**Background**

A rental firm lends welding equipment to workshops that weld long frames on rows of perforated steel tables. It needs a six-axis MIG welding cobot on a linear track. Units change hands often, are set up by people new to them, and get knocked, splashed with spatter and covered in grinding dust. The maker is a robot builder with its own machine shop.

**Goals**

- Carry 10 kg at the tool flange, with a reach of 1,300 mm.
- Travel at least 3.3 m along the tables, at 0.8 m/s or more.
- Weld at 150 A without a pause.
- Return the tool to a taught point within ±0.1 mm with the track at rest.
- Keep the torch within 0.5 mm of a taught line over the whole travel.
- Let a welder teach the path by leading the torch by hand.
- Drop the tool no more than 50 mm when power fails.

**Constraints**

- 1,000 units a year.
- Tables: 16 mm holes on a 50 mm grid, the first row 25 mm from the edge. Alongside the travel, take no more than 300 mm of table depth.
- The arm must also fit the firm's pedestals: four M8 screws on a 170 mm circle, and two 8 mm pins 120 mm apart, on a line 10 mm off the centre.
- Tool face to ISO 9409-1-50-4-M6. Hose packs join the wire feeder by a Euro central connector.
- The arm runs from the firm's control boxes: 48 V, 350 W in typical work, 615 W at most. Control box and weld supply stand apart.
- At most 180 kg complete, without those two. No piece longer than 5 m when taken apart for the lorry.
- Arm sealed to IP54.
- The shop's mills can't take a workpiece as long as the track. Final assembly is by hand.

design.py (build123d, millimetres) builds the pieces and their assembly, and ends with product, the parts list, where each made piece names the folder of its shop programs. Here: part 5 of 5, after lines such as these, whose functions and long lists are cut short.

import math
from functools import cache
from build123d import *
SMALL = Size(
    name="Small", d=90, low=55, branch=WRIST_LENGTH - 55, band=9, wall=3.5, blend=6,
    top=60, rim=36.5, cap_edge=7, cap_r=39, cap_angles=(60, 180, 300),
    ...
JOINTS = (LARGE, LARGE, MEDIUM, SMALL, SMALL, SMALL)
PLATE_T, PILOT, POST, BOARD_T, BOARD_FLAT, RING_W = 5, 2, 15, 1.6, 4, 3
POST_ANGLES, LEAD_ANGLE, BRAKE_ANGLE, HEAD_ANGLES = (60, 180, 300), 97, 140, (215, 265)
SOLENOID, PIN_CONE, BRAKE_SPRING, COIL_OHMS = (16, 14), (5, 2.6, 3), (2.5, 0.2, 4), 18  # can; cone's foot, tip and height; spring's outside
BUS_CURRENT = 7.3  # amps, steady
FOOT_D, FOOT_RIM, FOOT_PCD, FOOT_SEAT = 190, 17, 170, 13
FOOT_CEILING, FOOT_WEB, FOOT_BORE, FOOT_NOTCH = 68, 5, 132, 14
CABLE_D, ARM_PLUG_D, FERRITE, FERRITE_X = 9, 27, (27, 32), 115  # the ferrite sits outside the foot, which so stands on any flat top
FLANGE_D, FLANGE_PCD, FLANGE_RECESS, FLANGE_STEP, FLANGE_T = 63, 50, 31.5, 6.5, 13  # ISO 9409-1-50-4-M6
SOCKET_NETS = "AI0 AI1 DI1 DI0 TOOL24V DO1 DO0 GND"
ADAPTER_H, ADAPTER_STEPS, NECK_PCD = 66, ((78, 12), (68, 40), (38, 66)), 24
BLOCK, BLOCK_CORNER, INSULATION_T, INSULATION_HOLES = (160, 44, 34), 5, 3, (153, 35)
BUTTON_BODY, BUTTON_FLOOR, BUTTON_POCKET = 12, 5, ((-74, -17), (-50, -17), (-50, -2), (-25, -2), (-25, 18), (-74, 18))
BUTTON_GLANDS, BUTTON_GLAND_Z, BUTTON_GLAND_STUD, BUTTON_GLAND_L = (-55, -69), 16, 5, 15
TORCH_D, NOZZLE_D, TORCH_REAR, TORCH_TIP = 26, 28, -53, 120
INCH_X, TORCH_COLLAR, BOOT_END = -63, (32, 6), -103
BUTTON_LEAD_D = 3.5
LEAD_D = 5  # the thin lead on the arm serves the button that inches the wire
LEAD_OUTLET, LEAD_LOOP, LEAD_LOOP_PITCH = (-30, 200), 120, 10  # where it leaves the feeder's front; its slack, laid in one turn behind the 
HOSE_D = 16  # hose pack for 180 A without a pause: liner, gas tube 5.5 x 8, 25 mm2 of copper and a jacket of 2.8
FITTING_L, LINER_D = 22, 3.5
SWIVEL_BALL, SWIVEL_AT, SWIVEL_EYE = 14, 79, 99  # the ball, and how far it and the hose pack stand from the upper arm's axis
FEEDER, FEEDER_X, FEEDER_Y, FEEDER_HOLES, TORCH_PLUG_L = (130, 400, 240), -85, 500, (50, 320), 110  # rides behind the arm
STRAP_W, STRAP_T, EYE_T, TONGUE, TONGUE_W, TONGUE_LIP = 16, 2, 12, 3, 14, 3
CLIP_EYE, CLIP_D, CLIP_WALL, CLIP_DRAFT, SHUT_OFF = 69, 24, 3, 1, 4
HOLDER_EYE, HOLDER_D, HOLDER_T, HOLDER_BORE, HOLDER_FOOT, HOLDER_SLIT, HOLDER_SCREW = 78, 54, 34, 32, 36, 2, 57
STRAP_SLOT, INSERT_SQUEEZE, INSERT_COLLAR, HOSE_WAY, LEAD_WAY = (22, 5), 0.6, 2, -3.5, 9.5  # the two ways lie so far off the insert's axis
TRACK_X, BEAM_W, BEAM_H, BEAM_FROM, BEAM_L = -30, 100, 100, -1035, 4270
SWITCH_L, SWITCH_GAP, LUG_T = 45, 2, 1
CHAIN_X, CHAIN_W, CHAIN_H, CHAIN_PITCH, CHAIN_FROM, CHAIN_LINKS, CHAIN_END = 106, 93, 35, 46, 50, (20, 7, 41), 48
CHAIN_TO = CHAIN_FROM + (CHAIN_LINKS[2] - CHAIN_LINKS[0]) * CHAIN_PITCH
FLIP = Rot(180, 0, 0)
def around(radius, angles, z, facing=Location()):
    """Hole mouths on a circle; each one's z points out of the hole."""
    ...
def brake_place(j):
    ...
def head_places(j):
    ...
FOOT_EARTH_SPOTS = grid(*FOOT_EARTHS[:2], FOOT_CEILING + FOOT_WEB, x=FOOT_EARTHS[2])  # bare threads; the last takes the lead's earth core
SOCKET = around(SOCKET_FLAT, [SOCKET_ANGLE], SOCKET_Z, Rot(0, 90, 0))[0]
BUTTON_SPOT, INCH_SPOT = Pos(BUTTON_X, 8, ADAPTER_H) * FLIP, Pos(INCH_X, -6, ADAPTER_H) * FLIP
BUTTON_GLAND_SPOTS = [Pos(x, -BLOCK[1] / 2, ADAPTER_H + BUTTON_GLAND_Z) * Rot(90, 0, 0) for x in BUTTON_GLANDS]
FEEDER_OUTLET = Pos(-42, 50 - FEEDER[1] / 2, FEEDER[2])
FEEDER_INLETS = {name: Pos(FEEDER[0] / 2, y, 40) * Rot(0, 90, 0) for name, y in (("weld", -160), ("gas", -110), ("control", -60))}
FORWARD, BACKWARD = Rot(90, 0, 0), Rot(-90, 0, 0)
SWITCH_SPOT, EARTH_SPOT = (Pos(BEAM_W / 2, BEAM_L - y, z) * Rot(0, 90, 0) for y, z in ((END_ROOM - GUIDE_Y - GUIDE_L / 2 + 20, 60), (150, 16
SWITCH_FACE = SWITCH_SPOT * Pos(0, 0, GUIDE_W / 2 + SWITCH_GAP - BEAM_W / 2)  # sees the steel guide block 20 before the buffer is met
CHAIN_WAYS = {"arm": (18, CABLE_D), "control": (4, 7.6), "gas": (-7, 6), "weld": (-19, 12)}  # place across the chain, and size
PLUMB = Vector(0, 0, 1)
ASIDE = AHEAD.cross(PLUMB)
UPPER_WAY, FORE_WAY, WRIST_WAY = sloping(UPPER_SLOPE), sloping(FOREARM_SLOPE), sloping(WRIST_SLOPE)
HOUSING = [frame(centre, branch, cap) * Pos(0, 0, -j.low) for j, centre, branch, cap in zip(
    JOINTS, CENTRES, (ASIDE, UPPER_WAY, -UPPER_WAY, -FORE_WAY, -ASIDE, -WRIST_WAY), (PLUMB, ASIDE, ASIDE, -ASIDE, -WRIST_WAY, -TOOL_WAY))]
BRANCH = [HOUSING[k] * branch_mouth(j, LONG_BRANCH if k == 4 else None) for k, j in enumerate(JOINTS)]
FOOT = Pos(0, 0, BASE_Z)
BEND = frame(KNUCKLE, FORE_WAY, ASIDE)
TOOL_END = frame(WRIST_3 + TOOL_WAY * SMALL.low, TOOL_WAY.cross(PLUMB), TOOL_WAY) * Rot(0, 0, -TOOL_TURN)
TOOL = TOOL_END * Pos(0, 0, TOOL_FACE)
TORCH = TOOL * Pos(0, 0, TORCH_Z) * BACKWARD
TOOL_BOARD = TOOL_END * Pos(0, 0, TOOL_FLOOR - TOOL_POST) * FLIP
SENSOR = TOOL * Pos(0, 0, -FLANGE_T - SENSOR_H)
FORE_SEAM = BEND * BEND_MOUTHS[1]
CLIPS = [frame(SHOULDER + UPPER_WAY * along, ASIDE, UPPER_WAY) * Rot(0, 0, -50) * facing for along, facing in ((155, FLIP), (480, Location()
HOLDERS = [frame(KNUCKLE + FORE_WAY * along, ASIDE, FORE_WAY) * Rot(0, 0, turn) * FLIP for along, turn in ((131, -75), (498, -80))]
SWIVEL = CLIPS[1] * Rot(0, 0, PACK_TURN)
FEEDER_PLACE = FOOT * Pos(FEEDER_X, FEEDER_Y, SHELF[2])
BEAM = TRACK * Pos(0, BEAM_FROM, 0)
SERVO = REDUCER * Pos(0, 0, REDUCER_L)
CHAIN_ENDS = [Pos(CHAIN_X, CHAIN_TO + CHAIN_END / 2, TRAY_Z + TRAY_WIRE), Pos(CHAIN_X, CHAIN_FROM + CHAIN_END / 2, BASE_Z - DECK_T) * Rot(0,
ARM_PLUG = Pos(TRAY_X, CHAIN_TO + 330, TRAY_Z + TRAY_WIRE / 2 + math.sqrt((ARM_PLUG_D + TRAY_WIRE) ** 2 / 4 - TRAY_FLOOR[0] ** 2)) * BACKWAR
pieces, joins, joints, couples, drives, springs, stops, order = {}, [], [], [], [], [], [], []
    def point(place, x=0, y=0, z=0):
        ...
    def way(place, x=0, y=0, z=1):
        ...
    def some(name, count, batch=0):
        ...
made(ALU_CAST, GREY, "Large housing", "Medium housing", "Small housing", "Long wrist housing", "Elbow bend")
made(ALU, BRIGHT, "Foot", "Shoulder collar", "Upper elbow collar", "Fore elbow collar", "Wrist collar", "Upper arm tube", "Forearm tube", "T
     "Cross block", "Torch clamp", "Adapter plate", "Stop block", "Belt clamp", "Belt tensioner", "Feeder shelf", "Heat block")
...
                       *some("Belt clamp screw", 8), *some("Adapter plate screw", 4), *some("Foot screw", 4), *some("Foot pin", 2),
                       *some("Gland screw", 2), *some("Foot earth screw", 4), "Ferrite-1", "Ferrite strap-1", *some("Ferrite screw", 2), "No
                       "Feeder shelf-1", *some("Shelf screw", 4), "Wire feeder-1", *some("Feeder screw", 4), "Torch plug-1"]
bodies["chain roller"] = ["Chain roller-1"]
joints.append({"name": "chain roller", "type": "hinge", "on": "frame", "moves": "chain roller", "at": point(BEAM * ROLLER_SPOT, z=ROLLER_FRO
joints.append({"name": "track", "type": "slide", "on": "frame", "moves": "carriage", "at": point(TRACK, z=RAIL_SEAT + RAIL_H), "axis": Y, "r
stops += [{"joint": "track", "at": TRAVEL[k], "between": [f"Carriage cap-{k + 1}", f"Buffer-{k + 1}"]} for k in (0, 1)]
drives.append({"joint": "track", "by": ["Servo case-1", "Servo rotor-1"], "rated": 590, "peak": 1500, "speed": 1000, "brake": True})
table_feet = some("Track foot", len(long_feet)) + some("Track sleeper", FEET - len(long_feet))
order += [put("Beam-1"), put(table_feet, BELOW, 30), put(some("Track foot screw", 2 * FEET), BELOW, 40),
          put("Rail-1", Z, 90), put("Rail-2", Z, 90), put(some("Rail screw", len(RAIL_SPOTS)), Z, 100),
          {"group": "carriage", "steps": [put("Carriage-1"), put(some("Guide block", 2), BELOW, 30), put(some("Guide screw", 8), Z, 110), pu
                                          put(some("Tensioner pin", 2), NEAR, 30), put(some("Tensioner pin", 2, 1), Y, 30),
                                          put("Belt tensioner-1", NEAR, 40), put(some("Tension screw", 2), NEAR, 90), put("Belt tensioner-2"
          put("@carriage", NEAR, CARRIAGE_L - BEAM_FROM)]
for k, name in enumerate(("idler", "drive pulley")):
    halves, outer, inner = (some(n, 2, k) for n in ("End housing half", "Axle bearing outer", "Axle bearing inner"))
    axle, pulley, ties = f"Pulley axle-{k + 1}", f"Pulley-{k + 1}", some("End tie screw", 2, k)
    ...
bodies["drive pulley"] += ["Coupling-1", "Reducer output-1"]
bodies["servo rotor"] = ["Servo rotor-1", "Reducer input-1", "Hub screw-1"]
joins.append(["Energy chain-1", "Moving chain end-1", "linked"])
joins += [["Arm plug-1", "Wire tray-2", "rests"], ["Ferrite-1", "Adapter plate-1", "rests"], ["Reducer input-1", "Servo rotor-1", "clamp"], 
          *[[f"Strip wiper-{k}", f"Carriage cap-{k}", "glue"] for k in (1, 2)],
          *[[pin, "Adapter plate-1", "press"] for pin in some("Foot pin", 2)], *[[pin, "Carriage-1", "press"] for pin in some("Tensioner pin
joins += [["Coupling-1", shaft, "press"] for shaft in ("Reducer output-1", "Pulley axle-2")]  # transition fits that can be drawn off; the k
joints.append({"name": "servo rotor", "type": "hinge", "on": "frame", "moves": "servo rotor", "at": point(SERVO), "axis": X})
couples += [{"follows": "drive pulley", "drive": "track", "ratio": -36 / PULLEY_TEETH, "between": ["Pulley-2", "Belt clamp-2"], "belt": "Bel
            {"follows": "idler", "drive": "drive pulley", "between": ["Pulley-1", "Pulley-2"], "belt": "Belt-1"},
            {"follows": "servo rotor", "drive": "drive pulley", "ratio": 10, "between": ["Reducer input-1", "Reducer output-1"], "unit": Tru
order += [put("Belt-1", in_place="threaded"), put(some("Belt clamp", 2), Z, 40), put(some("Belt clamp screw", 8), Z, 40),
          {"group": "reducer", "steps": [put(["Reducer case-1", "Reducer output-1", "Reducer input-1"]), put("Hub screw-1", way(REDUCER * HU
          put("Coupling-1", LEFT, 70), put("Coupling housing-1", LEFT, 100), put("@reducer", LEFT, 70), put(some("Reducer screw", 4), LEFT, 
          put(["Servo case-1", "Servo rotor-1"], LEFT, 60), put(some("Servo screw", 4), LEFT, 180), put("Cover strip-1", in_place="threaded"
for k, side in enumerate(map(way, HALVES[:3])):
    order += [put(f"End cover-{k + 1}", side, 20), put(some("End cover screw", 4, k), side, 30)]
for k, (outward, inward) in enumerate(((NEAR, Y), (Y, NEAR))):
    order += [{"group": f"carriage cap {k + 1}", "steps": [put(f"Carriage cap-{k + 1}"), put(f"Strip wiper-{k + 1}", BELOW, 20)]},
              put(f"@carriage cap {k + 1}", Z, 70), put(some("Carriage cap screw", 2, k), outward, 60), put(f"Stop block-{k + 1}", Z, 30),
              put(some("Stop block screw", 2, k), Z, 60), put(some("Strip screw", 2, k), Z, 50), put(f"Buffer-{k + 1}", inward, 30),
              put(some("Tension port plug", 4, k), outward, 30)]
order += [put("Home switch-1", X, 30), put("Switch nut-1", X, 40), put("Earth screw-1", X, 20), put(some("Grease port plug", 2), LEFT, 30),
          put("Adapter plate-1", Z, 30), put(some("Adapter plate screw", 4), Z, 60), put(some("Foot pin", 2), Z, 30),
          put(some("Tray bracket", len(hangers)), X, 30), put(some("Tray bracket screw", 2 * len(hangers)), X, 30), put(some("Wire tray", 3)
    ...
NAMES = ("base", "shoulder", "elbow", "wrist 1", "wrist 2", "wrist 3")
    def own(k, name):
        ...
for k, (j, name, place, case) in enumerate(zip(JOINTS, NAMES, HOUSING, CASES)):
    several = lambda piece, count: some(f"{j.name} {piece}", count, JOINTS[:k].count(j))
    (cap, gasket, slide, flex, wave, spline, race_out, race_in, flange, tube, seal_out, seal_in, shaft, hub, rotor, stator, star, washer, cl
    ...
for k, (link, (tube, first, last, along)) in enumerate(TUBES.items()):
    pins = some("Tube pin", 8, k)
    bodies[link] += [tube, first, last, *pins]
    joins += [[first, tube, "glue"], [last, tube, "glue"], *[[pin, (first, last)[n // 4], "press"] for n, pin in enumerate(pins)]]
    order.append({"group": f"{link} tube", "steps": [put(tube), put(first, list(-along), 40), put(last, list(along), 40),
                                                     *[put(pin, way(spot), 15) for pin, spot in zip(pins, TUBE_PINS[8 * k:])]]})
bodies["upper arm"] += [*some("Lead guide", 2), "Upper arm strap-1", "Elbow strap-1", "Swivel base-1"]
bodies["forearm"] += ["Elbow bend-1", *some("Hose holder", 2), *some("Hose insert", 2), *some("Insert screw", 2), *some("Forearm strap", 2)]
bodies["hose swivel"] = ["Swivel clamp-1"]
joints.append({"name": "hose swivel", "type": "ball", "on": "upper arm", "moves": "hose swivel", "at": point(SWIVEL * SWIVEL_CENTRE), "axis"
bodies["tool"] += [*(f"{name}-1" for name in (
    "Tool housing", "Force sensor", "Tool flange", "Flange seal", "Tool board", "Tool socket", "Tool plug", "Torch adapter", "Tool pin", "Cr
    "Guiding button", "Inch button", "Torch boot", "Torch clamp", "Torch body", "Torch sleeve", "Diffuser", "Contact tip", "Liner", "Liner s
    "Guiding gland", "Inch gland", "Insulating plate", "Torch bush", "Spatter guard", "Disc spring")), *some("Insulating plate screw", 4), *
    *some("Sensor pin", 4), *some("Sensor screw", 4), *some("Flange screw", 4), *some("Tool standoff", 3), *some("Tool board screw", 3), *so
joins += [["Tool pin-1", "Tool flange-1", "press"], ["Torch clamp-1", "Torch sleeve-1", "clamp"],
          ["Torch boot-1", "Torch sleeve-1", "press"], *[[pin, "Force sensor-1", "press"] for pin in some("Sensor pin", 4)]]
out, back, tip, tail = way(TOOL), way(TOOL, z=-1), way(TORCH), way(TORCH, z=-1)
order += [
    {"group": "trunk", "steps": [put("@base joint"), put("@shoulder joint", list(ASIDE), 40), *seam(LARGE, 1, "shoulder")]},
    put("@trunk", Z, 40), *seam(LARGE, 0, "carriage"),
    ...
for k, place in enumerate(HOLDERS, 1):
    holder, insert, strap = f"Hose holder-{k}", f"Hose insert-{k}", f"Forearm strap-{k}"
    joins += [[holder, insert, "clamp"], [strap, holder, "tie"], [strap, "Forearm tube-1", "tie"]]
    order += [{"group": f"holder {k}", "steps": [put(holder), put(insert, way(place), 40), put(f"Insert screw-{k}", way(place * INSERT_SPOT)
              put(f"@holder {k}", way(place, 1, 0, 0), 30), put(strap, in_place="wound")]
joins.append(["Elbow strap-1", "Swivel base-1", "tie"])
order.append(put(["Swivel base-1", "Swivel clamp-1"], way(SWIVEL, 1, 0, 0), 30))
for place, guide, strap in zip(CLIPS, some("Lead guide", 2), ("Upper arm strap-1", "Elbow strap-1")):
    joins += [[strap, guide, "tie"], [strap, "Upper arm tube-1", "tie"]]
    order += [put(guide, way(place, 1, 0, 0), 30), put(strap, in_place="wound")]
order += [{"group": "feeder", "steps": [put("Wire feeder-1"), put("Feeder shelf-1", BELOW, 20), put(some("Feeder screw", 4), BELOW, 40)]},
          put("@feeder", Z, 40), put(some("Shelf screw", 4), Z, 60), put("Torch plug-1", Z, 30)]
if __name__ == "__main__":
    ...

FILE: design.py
    # ============================================================ wiring
    # Rails. 48 V, 7.3 A steady and 13 A at peak, comes from the control box and its slow 10 A fuse through the arm's lead, and passes from board to board on 10 A plugs.
    #   The controller slows the arm to keep the current's effective value over the last 10 s within 10 A.
    #   The three wrists together draw 11 A at rated torque and full speed, for the 4 s that their range lasts.
    #   The box's brake chopper (54 V) stays on the arm's side of the contactor; each drive board has a suppressor diode as well.
    #   The lead's earth core is screwed to the foot, and its screen ends in the gland; the beam has an earth lead of its own.
    #   Each drive board makes 12 V 1 A (gate drivers, brake) and 3.3 V 0.3 A (controller, monitor, encoders); the tool board, behind a 1 A fuse of its own, 24 V 0.75 A (socket), 5 V and 3.3 V.
    #   The track's servo amplifier (230 V, 5 A) and its 24 V 1 A stand in the cabinet.
    #   The weld supply stands apart too. Its 180 A, its gas and the feeder's 42 V 2.5 A come through the chain; the current returns through the table.
    #   The feeder's control cable ends in a 7-pin M17 plug, for 14 A a pin and 630 V.
    # Each joint. Motor: the board's three-phase bridge, J5. Brake solenoid: low-side switch, pulsed to hold, J6. Motor encoder: J7. Output encoder: J8.
    # Tool. Force sensor: J8 of the tool board. Guiding button: input DI0, through the M8 socket and J5. Inch button: the thin lead, to the feeder.
    # Track. Motor and brake: servo power cable. Encoder: its own cable. Home switch: its lead, to the amplifier's input.
    # Stop. The button on the pendant slows the arm, then opens the contactors of the 48 V and of the servo amplifier, ends the arc, and drops the ENABLE line.
    #   That line runs beside the RS-485 pair. Without it, or without the consent of the board's second processor, gate drivers and brake coil lose their 12 V:
    #   the torque is off and the springs close the brakes, whatever the controller does and whatever the motors feed back.
    #   That processor reads two phase currents, has two switches in series for the 12 V, and reads the rail back behind each.
    harnesses = []
    BUS = {"power": ("J1", "J2", (("+48V", "red"), ("GND", "black"))), "data": ("J3", "J4", (("BUS_A", "white"), ("BUS_B", "blue"), ("ENABLE", "yellow")))}
    BUS_AMPS, BUS_GAUGES = (*[BUS_CURRENT] * 5, 4, 0.4), (16, 18, 18, 20, 20, 20, 20)
    BUS_LENGTHS = (170, 205, 590, 730, 168, 150, 160)  # between the holds
    TAILS = {"Large": (68, 50, 58, 50), "Medium": (60, 48, 40, 50), "Small": (39, 34, 33, 41)}  # from the holds to J1, J2, J3 and J4
    MOTOR_LEADS = {"Large": (14, 19.3, 3.8), "Medium": (16, 12.9, 3), "Small": (22, 3.7, 1.8)}  # wire gauge, amps at the steady torque, pitch
    MOTOR_PLUGS = {"Large": (20, 35), "Medium": (16, 26), "Small": (10, 19)}  # Mega-Fit, pluggable terminal, JST VH: amps, and height over the board
    LEAD_LENGTHS = {"Large": (99, 50, 60, 60), "Medium": (86, 50, 55, 55), "Small": (68, 45, 45, 45)}  # motor, brake, motor encoder, output encoder
    COLOURS, SERIAL = ("red", "black", "white", "green", "yellow", "blue", "grey", "brown"), "+3V3 GND MOSI MISO SCK CS"

    def end(copy, by, place, **more):
        """A cable leaves along the place's z; its wires stand along y."""
        return {**({"on": copy} if copy else {}), "by": by, "at": point(place), "out": way(place), "row": way(place, 0, 1, 0), **more}

    def socket(board, ref, **more):
        return {"board": board, "ref": ref, **more}

    def hold(copy, place, **more):
        return {"by": copy, "at": point(place), "along": way(place), **more}

    def lead(name, after, start, finish, length, points, nets, size, amps):
        harnesses.append({"name": name, "after": after, "ends": {"a": start, "b": finish}, "runs": [["a", length, *points, "b"]],
                          "wires": [[net, f"a.{n}", f"b.{n}", f"{size} {colour}", amps] for n, (net, colour) in enumerate(zip(nets.split(), COLOURS), 1)]})

    def within(k, radius, angle, z):
        return point(HOUSING[k] * Rot(0, 0, angle), radius, 0, z)

    def arch(k, ref, radius, angle=None):
        """Up past the board at that radius, and over into a socket."""
        j = JOINTS[k]
        (r, a), top = j.plugs[ref], j.board + (MOTOR_PLUGS[j.name][1] if ref == "J5" else 11 if ref not in ("J1", "J2") else 14 if j is SMALL else 22)
        angle = a if angle is None else angle
        return [within(k, radius, angle, j.board), within(k, radius, angle, top), within(k, (radius + r) / 2, angle + math.remainder(a - angle, 360) / 2, top + min(abs(radius - r) / 2, j.d / 15))]

    def bus_end(k, side, mark, **more):
        """Plugs, hold and tails of the bus on a drive board, and the way to that hold: up the wire tube to the grommet, or (side) through the window to a tie."""
        j, board = JOINTS[k], own(k, "drive board")
        radius = j.board_r - BOARD_FLAT + 2.6 if side else 0
        place = HOUSING[k] * Pos(radius, 0, j.board + BOARD_T / 2)
        refs = {f"{kind} {mark}": BUS[kind][side] for kind in BUS}
        tails = [[mark, TAILS[j.name][int(ref[1]) - 1], *arch(k, ref, radius, math.degrees(9 / radius) if side else None)[1:], plug] for plug, ref in refs.items()]
        points = ([point(HOUSING[k], j.r + 1, 0, j.low + 3), point(HOUSING[k], j.r - 3, -3, j.ledge + 4), point(place, 5, -9, -5)] if side else
                  [within(k, 0, 0, z) for z in (-j.band - 3, j.gear)])
        held = {"tie": board, "at": point(place), "along": way(place, 0, 1, 0)} if side else hold(f"Board grommet-{k + 1}", place)
        return {plug: socket(board, ref, fitted_in_place=not side, keyed="a label with the next joint's number", **more) for plug, ref in refs.items()}, {mark: held}, tails, points

    for k, (j, name, place) in enumerate(zip(JOINTS, NAMES, HOUSING)):
        (gauge, amps, pitch), outward = MOTOR_LEADS[j.name], Rot(0, 90, 0)
        sources = (("motor", own(k, "stator"), around(j.stator_d / 2 - (2.3 if j is SMALL else 3.5), [LEAD_ANGLE], j.iron + j.stack + j.winding)[0], "J5", "U V W", f"AWG{gauge} silicone", amps),
                   ("brake", f"Brake solenoid-{k + 1}", brake_place(j) * Pos(SOLENOID[0] / 2, 0, 4) * outward, "J6", "+12V_SAFE BRAKE", "AWG28 PTFE", 0.7),
                   ("motor encoder", f"Motor encoder head-{k + 1}", head_places(j)[0] * Pos(3, 0, 4.5) * outward, "J7", "+3V3 GND ENC_A ENC_B ENC_Z", "AWG30 PTFE", 0.03),
                   ("output encoder", f"Output encoder head-{k + 1}", head_places(j)[1] * Pos(3, 0, 4.5) * outward, "J8", SERIAL, "AWG30 PTFE", 0.05))
        for (what, copy, spot, ref, *wires), length in zip(sources, LEAD_LENGTHS[j.name]):
            lead(f"{name.capitalize()} {what}", f"Board screw-{3 * k + 3}", end(copy, "lead", place * spot, pitch=pitch if what == "motor" else 0.9),
                 socket(own(k, "drive board"), ref, **({"fitted_in_place": True, "amps": MOTOR_PLUGS[j.name][0]} if what == "motor" else {})),
                 length, arch(k, ref, j.board_r + (4.5 if what == "motor" else 3)), *wires)

    def bus_wires(k, starts=("power a", "data a"), skip=0, supply="+48V"):
        """Power and ENABLE as single wires, RS-485 as a twisted pair. They begin at those ends, the data after that many pins."""
        power, data = ([(net, n, colour) for n, (net, colour) in enumerate(BUS[kind][2], 1)] for kind in BUS)
        wires = [[supply if n == 1 else net, f"{starts[0]}.{n}", f"power b.{n}", f"AWG{BUS_GAUGES[k]} {'silicone' if k else 'flex'} {colour}", BUS_AMPS[k]] for net, n, colour in power]
        wires += [[net, f"{starts[1]}.{n + skip}", f"data b.{n}", f"AWG26 silicone {colour}", 0.05] for net, n, colour in data[2:] if k < len(JOINTS)]
        return {"wires": wires, "cables": [{"kind": "2x0.08 PTFE twisted pair without jacket, fine-stranded for torsion, lay 10 mm", "d": 1.6, "from": starts[1], "to": "data b",
                                            "cores": [[net, str(n + skip), str(n), colour, 0.05] for net, n, colour in data[:2]]}]}

    # Each bundle is drawn through while the link is still open at its far end, and on into the next joint as that is offered up.
    BETWEEN = {2: [point(BRANCH[1], z=60), point(BRANCH[2], z=60)], 3: [point(BEND, 20, 0, 20), point(FORE_SEAM, z=40), point(BRANCH[3], z=40)]}
    for k, after in enumerate(("@base joint", "@upper arm tube", "@forearm", "@wrist 1 joint", "@wrist 2 joint"), 1):
        a, b = bus_end(k - 1, k < 3, "a"), bus_end(k, k > 1, "b")  # base and shoulder are fed through their tubes, the other joints through their branches
        harnesses.append({"name": f"{NAMES[k].capitalize()} bus", "after": after, "ends": a[0] | b[0], "holds": a[1] | b[1],
                          "runs": [*a[2], {"via": ["a", BUS_LENGTHS[k], *a[3][::-1], *BETWEEN.get(k, []), *b[3], "b"], **({"cover": "braid"} if k == 2 else {})}, *b[2]],
                          **bus_wires(k)})
    ends, holds, tails, points = bus_end(5, False, "a", after="@tool end")
    harnesses.append({"name": "Tool bus", "after": "Tool socket-1", "ends": ends | {f"{kind} b": socket("Tool board-1", BUS[kind][0]) for kind in BUS},
                      "holds": holds | {"b": {"body": "tool", "at": point(TOOL_BOARD, -3, 24, 13), "along": way(TOOL_BOARD, 1, -1.2, 0)}},
                      "runs": [*tails, ["a", BUS_LENGTHS[6], points[1], *(point(TOOL_BOARD, *p) for p in ((0, 0, 18), (-7, 3, 12), (-19, 13, 11), (-21, 24, 12), (-11, 28, 13))), "b"],
                               ["b", 36, point(TOOL_BOARD, -1, 10, 8), point(TOOL_BOARD, 4, 2, 6), "power b"], ["b", 20, "data b"]], **bus_wires(6, supply="+48V>+48V_IN")})

    IN_CHAIN = sum(CHAIN_LINKS) * CHAIN_PITCH + 2 * CHAIN_END - 8

    def reliefs(name, **more):
        return {mark.lower(): hold(f"{mark} chain end-1", place * Pos(hand * CHAIN_WAYS[name][0], CHAIN_END / 2 - 5, CHAIN_H / 2) * FORWARD, **more)
                for mark, place, hand in zip(("Fixed", "Moving"), CHAIN_ENDS, (1, -1))}

    ends, holds, tails, points = bus_end(0, False, "b", after="@trunk")
    earth = FOOT * FOOT_EARTH_SPOTS[3] * Rot(0, 0, 235) * Rot(0, 90, 0)
    CORES = [(net, f"{colour} AWG{gauge}", amps) for kind, gauge, amps in (("power", BUS_GAUGES[0], BUS_AMPS[0]), ("data", 26, 0.05)) for net, colour in BUS[kind][2]]
    inside = bus_wires(0, ("cores", "cores"), 2)
    # With the foot upside down on the bench, the lead goes through the gland, whose nut is drawn tight on jacket and screen; the grommet closes round it, and the ferrite once the foot stands on its plate.
    # Once the foot is bolted down, the lead is laid into the opened chain and pressed into its combs.
    harnesses.append({
        "name": "Arm lead", "after": "Foot earth screw-4",
        "ends": {"plug": end("Arm plug-1", "mould", ARM_PLUG * FLIP, after="Arm plug-1"), "cores": {"by": "strip", "body": "carriage", "at": point(FOOT, z=FOOT_CEILING + 2), "along": Z},
                 "earth": end("Foot earth screw-4", "ring M4", earth, row=Z), **ends},
        "holds": {**reliefs("arm", after="Foot screw-4"), "notch": hold("Notch grommet-1", FOOT * Pos(FOOT_D / 2 - 4, 0, FOOT_NOTCH / 2) * Rot(0, -90, 0), after="Notch grommet-1"),
                  "gland": hold("Gland-1", FOOT * Pos(0, 0, FOOT_CEILING - 12)), **holds},
        "runs": [["plug", 287, "fixed"], {"via": ["fixed", IN_CHAIN, "moving"], "chain": True},
                 ["moving", 417, *(point(FOOT, *p) for p in ((126, 145, -42), (160, 190, -20), (195, 145, 3), (190, 60, 7), (172, 17, 7), (FERRITE_X, 0, 7))), "notch"],
                 ["notch", 120, point(FOOT, 63, 0, 7), point(FOOT, 14, 0, 20), "gland"], ["gland", 14, "cores"], ["cores", 41, "earth"], ["cores", BUS_LENGTHS[0], points[1], "b"], *tails],
        "cables": [{"kind": "screened hybrid robot cable: three power cores, a twisted pair and a signal core", "d": CABLE_D, "from": "plug", "to": "cores",
                    "cores": [[net, str(n), str(n), *core] for n, (net, *core) in enumerate([*CORES, ("PE", f"green-yellow AWG{BUS_GAUGES[0]}", 0)], 1)]}, *inside["cables"]],
        "wires": [*inside["wires"], ["PE", "cores.6", "earth.1", f"AWG{BUS_GAUGES[0]} flex green-yellow"]]})

    lead("Force sensor", "Tool board screw-3", end("Force sensor-1", "lead", SENSOR * FLIP, pitch=0.9), socket("Tool board-1", "J8"), 34,
         [point(TOOL_BOARD, 0, -2, 4), point(TOOL_BOARD, 0, -8, 13)], SERIAL, "AWG30 PTFE", 0.05)
    # The socket's crimped leads go through its hole, and reach out of the open housing, where their plug is put on.
    lead("Tool socket", "Tool socket-1", end("Tool socket-1", "lead", TOOL_END * SOCKET * Pos(0, 0, -6) * FLIP, pitch=0.8), socket("Tool board-1", "J5", fitted_in_place=True), 70,
         [point(TOOL_BOARD, *p) for p in ((-28, -8, 11), (-22, -22, 12), (-12, -18, 14), (-15, -6, 15))], SOCKET_NETS, "AWG28 PTFE", 0.6)

    def button(name, spot, gland, d, start, holds, run, cores, tail):
        """The jacket ends in the gland; the two cores are soldered to the button in the pocket, before the insulating plate shuts it."""
        harnesses.append({"name": f"{name} button", "after": "Tool plug-1",
                          "ends": {"a": start, "cores": {"by": "strip", "body": "tool", "at": point(gland), "along": way(gland, z=-1)},
                                   "b": end(f"{name} button-1", "solder", TOOL * spot * Pos(0, 0, -BUTTON_BODY) * FLIP, pitch=4, fitted_in_place=True)},
                          "holds": {"gland": hold(f"{name} gland-1", gland * Pos(0, 0, 10) * FLIP), **holds}, "runs": [["a", *run, "gland", 10, "cores"], ["cores", *tail, "b"]],
                          "cables": [{"kind": "2x0.14 silicone cable", "d": d, "from": "a", "to": "cores",
                                      "cores": [[net, pin, str(n), colour, 0.01] for n, (net, pin, colour) in enumerate(cores, 1)]}],
                          "wires": [[net, f"cores.{n}", f"b.{n}", f"0.14 mm2 silicone {colour}", 0.01] for n, (net, _, colour) in enumerate(cores, 1)]})

    def on_tool(*points):
        return [point(TOOL, *p) for p in points]

    guiding_gland, inch_gland = (TOOL * spot for spot in BUTTON_GLAND_SPOTS)
    INCH_TAIL = inch_gland * Pos(0, 0, BUTTON_GLAND_L + 5)  # the thin lead on the arm runs on from here
    button("Guiding", BUTTON_SPOT, guiding_gland, BUTTON_LEAD_D, end("Tool socket-1", "M8 8", TOOL_END * SOCKET * Pos(0, 18, 16) * BACKWARD, drawn="Tool plug-1"),
           {"adapter": {"by": "tape", "on": "Torch adapter-1", "at": point(TOOL, 0, -ADAPTER_STEPS[1][0] / 2 - 1.8, 22), "along": way(TOOL, 1, 0, 0)},
            **{mark: {"by": "tape", "on": "Cross block-1", "at": point(TOOL, x, -BLOCK[1] / 2 - 1.8, ADAPTER_H + 8), "along": way(TOOL, -1, 0, 0)} for mark, x in (("block", 66), ("middle", 20))}},
           [150, *on_tool((-62, -38, -50), (-80, -50, -36), (-76, -48, -6), (-45, -40, 18)), "adapter",
            195, *on_tool((40, -35, 17), (73, -30, 13), (96, -30, 36), (98, -27, 66)), "block",
            46, "middle", 118, *on_tool((-8, -36, 76), (-28, -58, 80), (-50, -56, 82))],
           (("TOOL24V", "5", "grey"), ("DI0", "4", "yellow")), [46, *on_tool((-55, -4, 83), (-48, 6, 84), (-39, 8, 84))])
    button("Inch", INCH_SPOT, inch_gland, LEAD_D, end(None, "open", INCH_TAIL * FLIP, body="tool"), {}, [10],
           (("INCH", "1", "brown"), ("INCH_RETURN", "2", "white")), [21, *on_tool((-68, -13, 83), (-65, -8, 84))])
    for name, copy, by, place, kind, d, amps, length in (
            ("Servo power", "Servo case-1", "M17", SERVO * Rot(0, 0, 45) * Pos(54, 0, 70) * Rot(0, 90, 0), "6x1 screened servo cable 600 V", 10, 5, 108),
            ("Servo encoder", "Servo case-1", "M12 8", SERVO * Rot(0, 0, 45) * Pos(54, 0, 125) * Rot(0, 90, 0), "8x0.14 screened cable", 6, 0.2, 120)):
        harnesses.append({"name": name, "ends": {"a": end(copy, by, place), "cabinet": end(None, "open", place * Pos(0, 0, 160) * FLIP)}, "runs": [["a", length, "cabinet"]],
                          "cables": [{"kind": kind, "d": d, "from": "a", "to": "cabinet", "amps": amps}]})

    harnesses += [
        {"name": "Home switch", "runs": [["a", 240, "cabinet"]], "cables": [{"kind": "3x0.25 cable", "d": 4, "from": "a", "to": "cabinet", "amps": 0.1}],
         "ends": {"a": end("Home switch-1", "lead", BEAM * SWITCH_FACE * Pos(0, 0, SWITCH_L)), "cabinet": end(None, "open", BEAM * SWITCH_SPOT * Pos(0, 220, 55) * FORWARD)}},
        {"name": "Earth", "runs": [["a", 145, "cabinet"]], "wires": [["PE", "a.1", "cabinet.1", "6 mm2 green-yellow"]],
         "ends": {"a": end("Earth screw-1", "ring M6", BEAM * EARTH_SPOT * BACKWARD, row=X), "cabinet": end(None, "open", BEAM * EARTH_SPOT * Pos(0, 152, 20) * FORWARD)}}
    ]
    # The feeder's supplies come from under the table into the tray.
    for k, (name, title, by, kind, amps, lengths) in enumerate((("weld", "Weld cable", "mould", "flex welding cable H01N2-E 35, with 35-50 plugs", 180, (165, 360)),
                                                                ("gas", "Gas hose", "fitting", "PU hose 6x4", 0, (185, 415)),
                                                                ("control", "Feeder control", "M17 7", "7x0.5 screened chain cable 300 V", 2.5, (210, 445)))):
        x, inlet = CHAIN_X + CHAIN_WAYS[name][0], FEEDER_PLACE * FEEDER_INLETS[name] * Pos(0, 0, 4)
        supply = Pos(TRACK_X, CHAIN_TO + 115 + 18 * k, 20) * Rot(0, 90, 0)
        harnesses.append({"name": title, "holds": reliefs(name), "cables": [{"kind": kind, "d": CHAIN_WAYS[name][1], "from": "supply", "to": "feeder", "amps": amps}],
                          "ends": {"supply": end(None, "open", supply), "feeder": end("Wire feeder-1", by, inlet)},
                          "runs": [["supply", lengths[0], point(supply, z=55), "fixed"], {"via": ["fixed", IN_CHAIN, "moving"], "chain": True},
                                   ["moving", lengths[1], point(FOOT, x, 180, -38), point(FOOT, x, inlet.position.Y - 55, 42), "feeder"]]})

    # The hose pack, 2.65 m long, is gripped five times: at the feeder, in the swivel on the upper arm, in both holders on the forearm, and in the torch's boot.
    #   It is drawn through the holders' inserts before its fitting is screwed into the torch. Between the holders it lies straight.
    #   Its three bows: 1050 for base and shoulder (grips 375 to 520 apart at work, 880 at full reach), 480 over the elbow (230 to 275), 680 for the wrists (310 to 450).
    #   In welding the lower holder is 480 above the table and the boot 185. The pack leaves the boot upward, so that the boot is its lowest point.
    #   As with any pack outside an arm, the controller keeps base and wrists within half a turn of this pose while it is fitted.
    # The inch button's lead slides in its two guides, and is gripped beside the pack. Both cross several joints, and are drawn as cords
    def via(body, place, at, along):
        return [body, point(place, *at), way(place, *along)]

    def through_holders(offset):
        return [via("forearm", place, (HOLDER_EYE + offset, 0, z), BELOW) for place in HOLDERS for z in (HOLDER_T + INSERT_COLLAR, 0)]

    lead_start = FEEDER_PLACE * Pos(LEAD_OUTLET[0], -FEEDER[1] / 2, LEAD_OUTLET[1])
    lead_loop = lead_start * Pos(0, -LEAD_LOOP, -LEAD_LOOP / 2)
    cables = [{"d": HOSE_D, "finish": "black rubber", "through": [
        via("carriage", FEEDER_PLACE * FEEDER_OUTLET, (0, 0, TORCH_PLUG_L), Z), via("carriage", FOOT, (-135, 245, 735), NEAR),
        via("upper arm", SWIVEL, (195, 45, -205), (-2, -1, 0)), via("upper arm", SWIVEL, (SWIVEL_EYE, 0, EYE_T / 2), Z),
        via("upper arm", HOUSING[2], (-90, -75, -25), (-2, 3, -1)), *through_holders(HOSE_WAY),
        via("forearm", HOLDERS[1], (30, 120, -85), (-1, 2, 1)), via("wrist 1", HOUSING[4], (255, 40, 210), (-2.5, 3, 1)),
        via("tool", TORCH, (0, 0, BOOT_END), Z), via("tool", TORCH, (0, 0, TORCH_REAR - FITTING_L), Z)]},
        {"d": LEAD_D, "finish": "black rubber", "through": [
            ["carriage", point(lead_start), NEAR],
            *(via("carriage", lead_loop * Rot(a, 0, 0), (LEAD_LOOP_PITCH * a / 360, 0, LEAD_LOOP / 2), NEAR) for a in range(0, 361, 90)),
            ["shoulder", point(HOUSING[0], 45, -98, 95), list(ASIDE * 2 + PLUMB)],
            ["upper arm", point(HOUSING[1], 45, 88, 81), way(HOUSING[1], 0.7, -0.2, 1)], ["upper arm", point(HOUSING[1], 103, 67, 130), way(HOUSING[1], 1, -0.3, 0.15)],
            *(["upper arm", point(place, CLIP_EYE, 0, EYE_T / 2), list(UPPER_WAY)] for place in CLIPS),
            ["upper arm", point(HOUSING[2], 10, -72, 50), way(HOUSING[2], -1, 0, -0.6)], ["upper arm", point(HOUSING[2], -72, 0, -5), way(HOUSING[2], 0, 1, -0.3)],
            *through_holders(LEAD_WAY),
            ["wrist 2", point(HOUSING[5], 18, -46, 140), way(HOUSING[5], -1, 1, 0)], ["wrist 2", point(HOUSING[5], -12, 36, 125), way(HOUSING[5], 0, 1, -0.6)],
            ["tool", point(TOOL, -92, 10, -10), way(TOOL, 0, -0.4, 1)], ["tool", point(TOOL, -80, -34, 38), way(TOOL, 0.5, -1, 0.6)], ["tool", point(TOOL, -69, -60, 64), out],
            ["tool", point(INCH_TAIL), tip]]}]

    def pose(*angles):
        return dict(zip(NAMES, angles))

    OVER_TABLE = (-142, -16, 40, -39, -13, -24)
    product = {
        "name": "Welding cobot on a linear track",
        "yearly": 1000,
        "pieces": pieces, "bodies": bodies, "joins": joins, "joints": joints, "stops": stops, "couples": couples, "drives": drives, "springs": springs,
        "bends": [["Cover strip-1", copy] for copy in ("Carriage-1", "Glide tape-1", *some("Carriage cap", 2), *some("Strip wiper", 2))],
        "harnesses": harnesses, "cables": cables, "order": order,
        "tools": [{"on": "Tool flange-1", "at": point(TOOL), "payload_kg": 10}],
        "stands": False, "mounted": table_feet,
        "spec": {"grams": 159000, "volts": 48, "watts": 350,  # 108 kg of track, 36.5 kg of arm with torch and bracket, 14.5 kg of feeder on its shelf; leads, hose pack and table bolts add 7 kg
                 "mates": [["Foot-1", f"PCD {FOOT_PCD}"], ["Tool flange-1", f"PCD {FLANGE_PCD}"]],
                 "flows": [{"of": "argon", "bar": 0.2, "in": point(TORCH, 2.25, 0, TORCH_REAR - FITTING_L + 2), "out": point(TORCH, 7, 0, TORCH_TIP - 2)}]},
        "show": [{"move": pose(-60, -5, 35, -30, -5, -10), "seconds": 0.8},  # lift the torch over the track
                 {"move": pose(*OVER_TABLE), "seconds": 1},
                 {"move": pose(-142, -44, 50, -22, -16, -27), "seconds": 0.6},  # down to the seam, leaning 45 degrees
                 {"move": {"track": 1900}, "seconds": 2.2, "steady": True},  # weld along it
                 {"move": pose(-139, -58, 78, -27, -70, -70), "seconds": 0.9},  # and round the corner
                 {"move": pose(*OVER_TABLE), "seconds": 0.7}],
    }
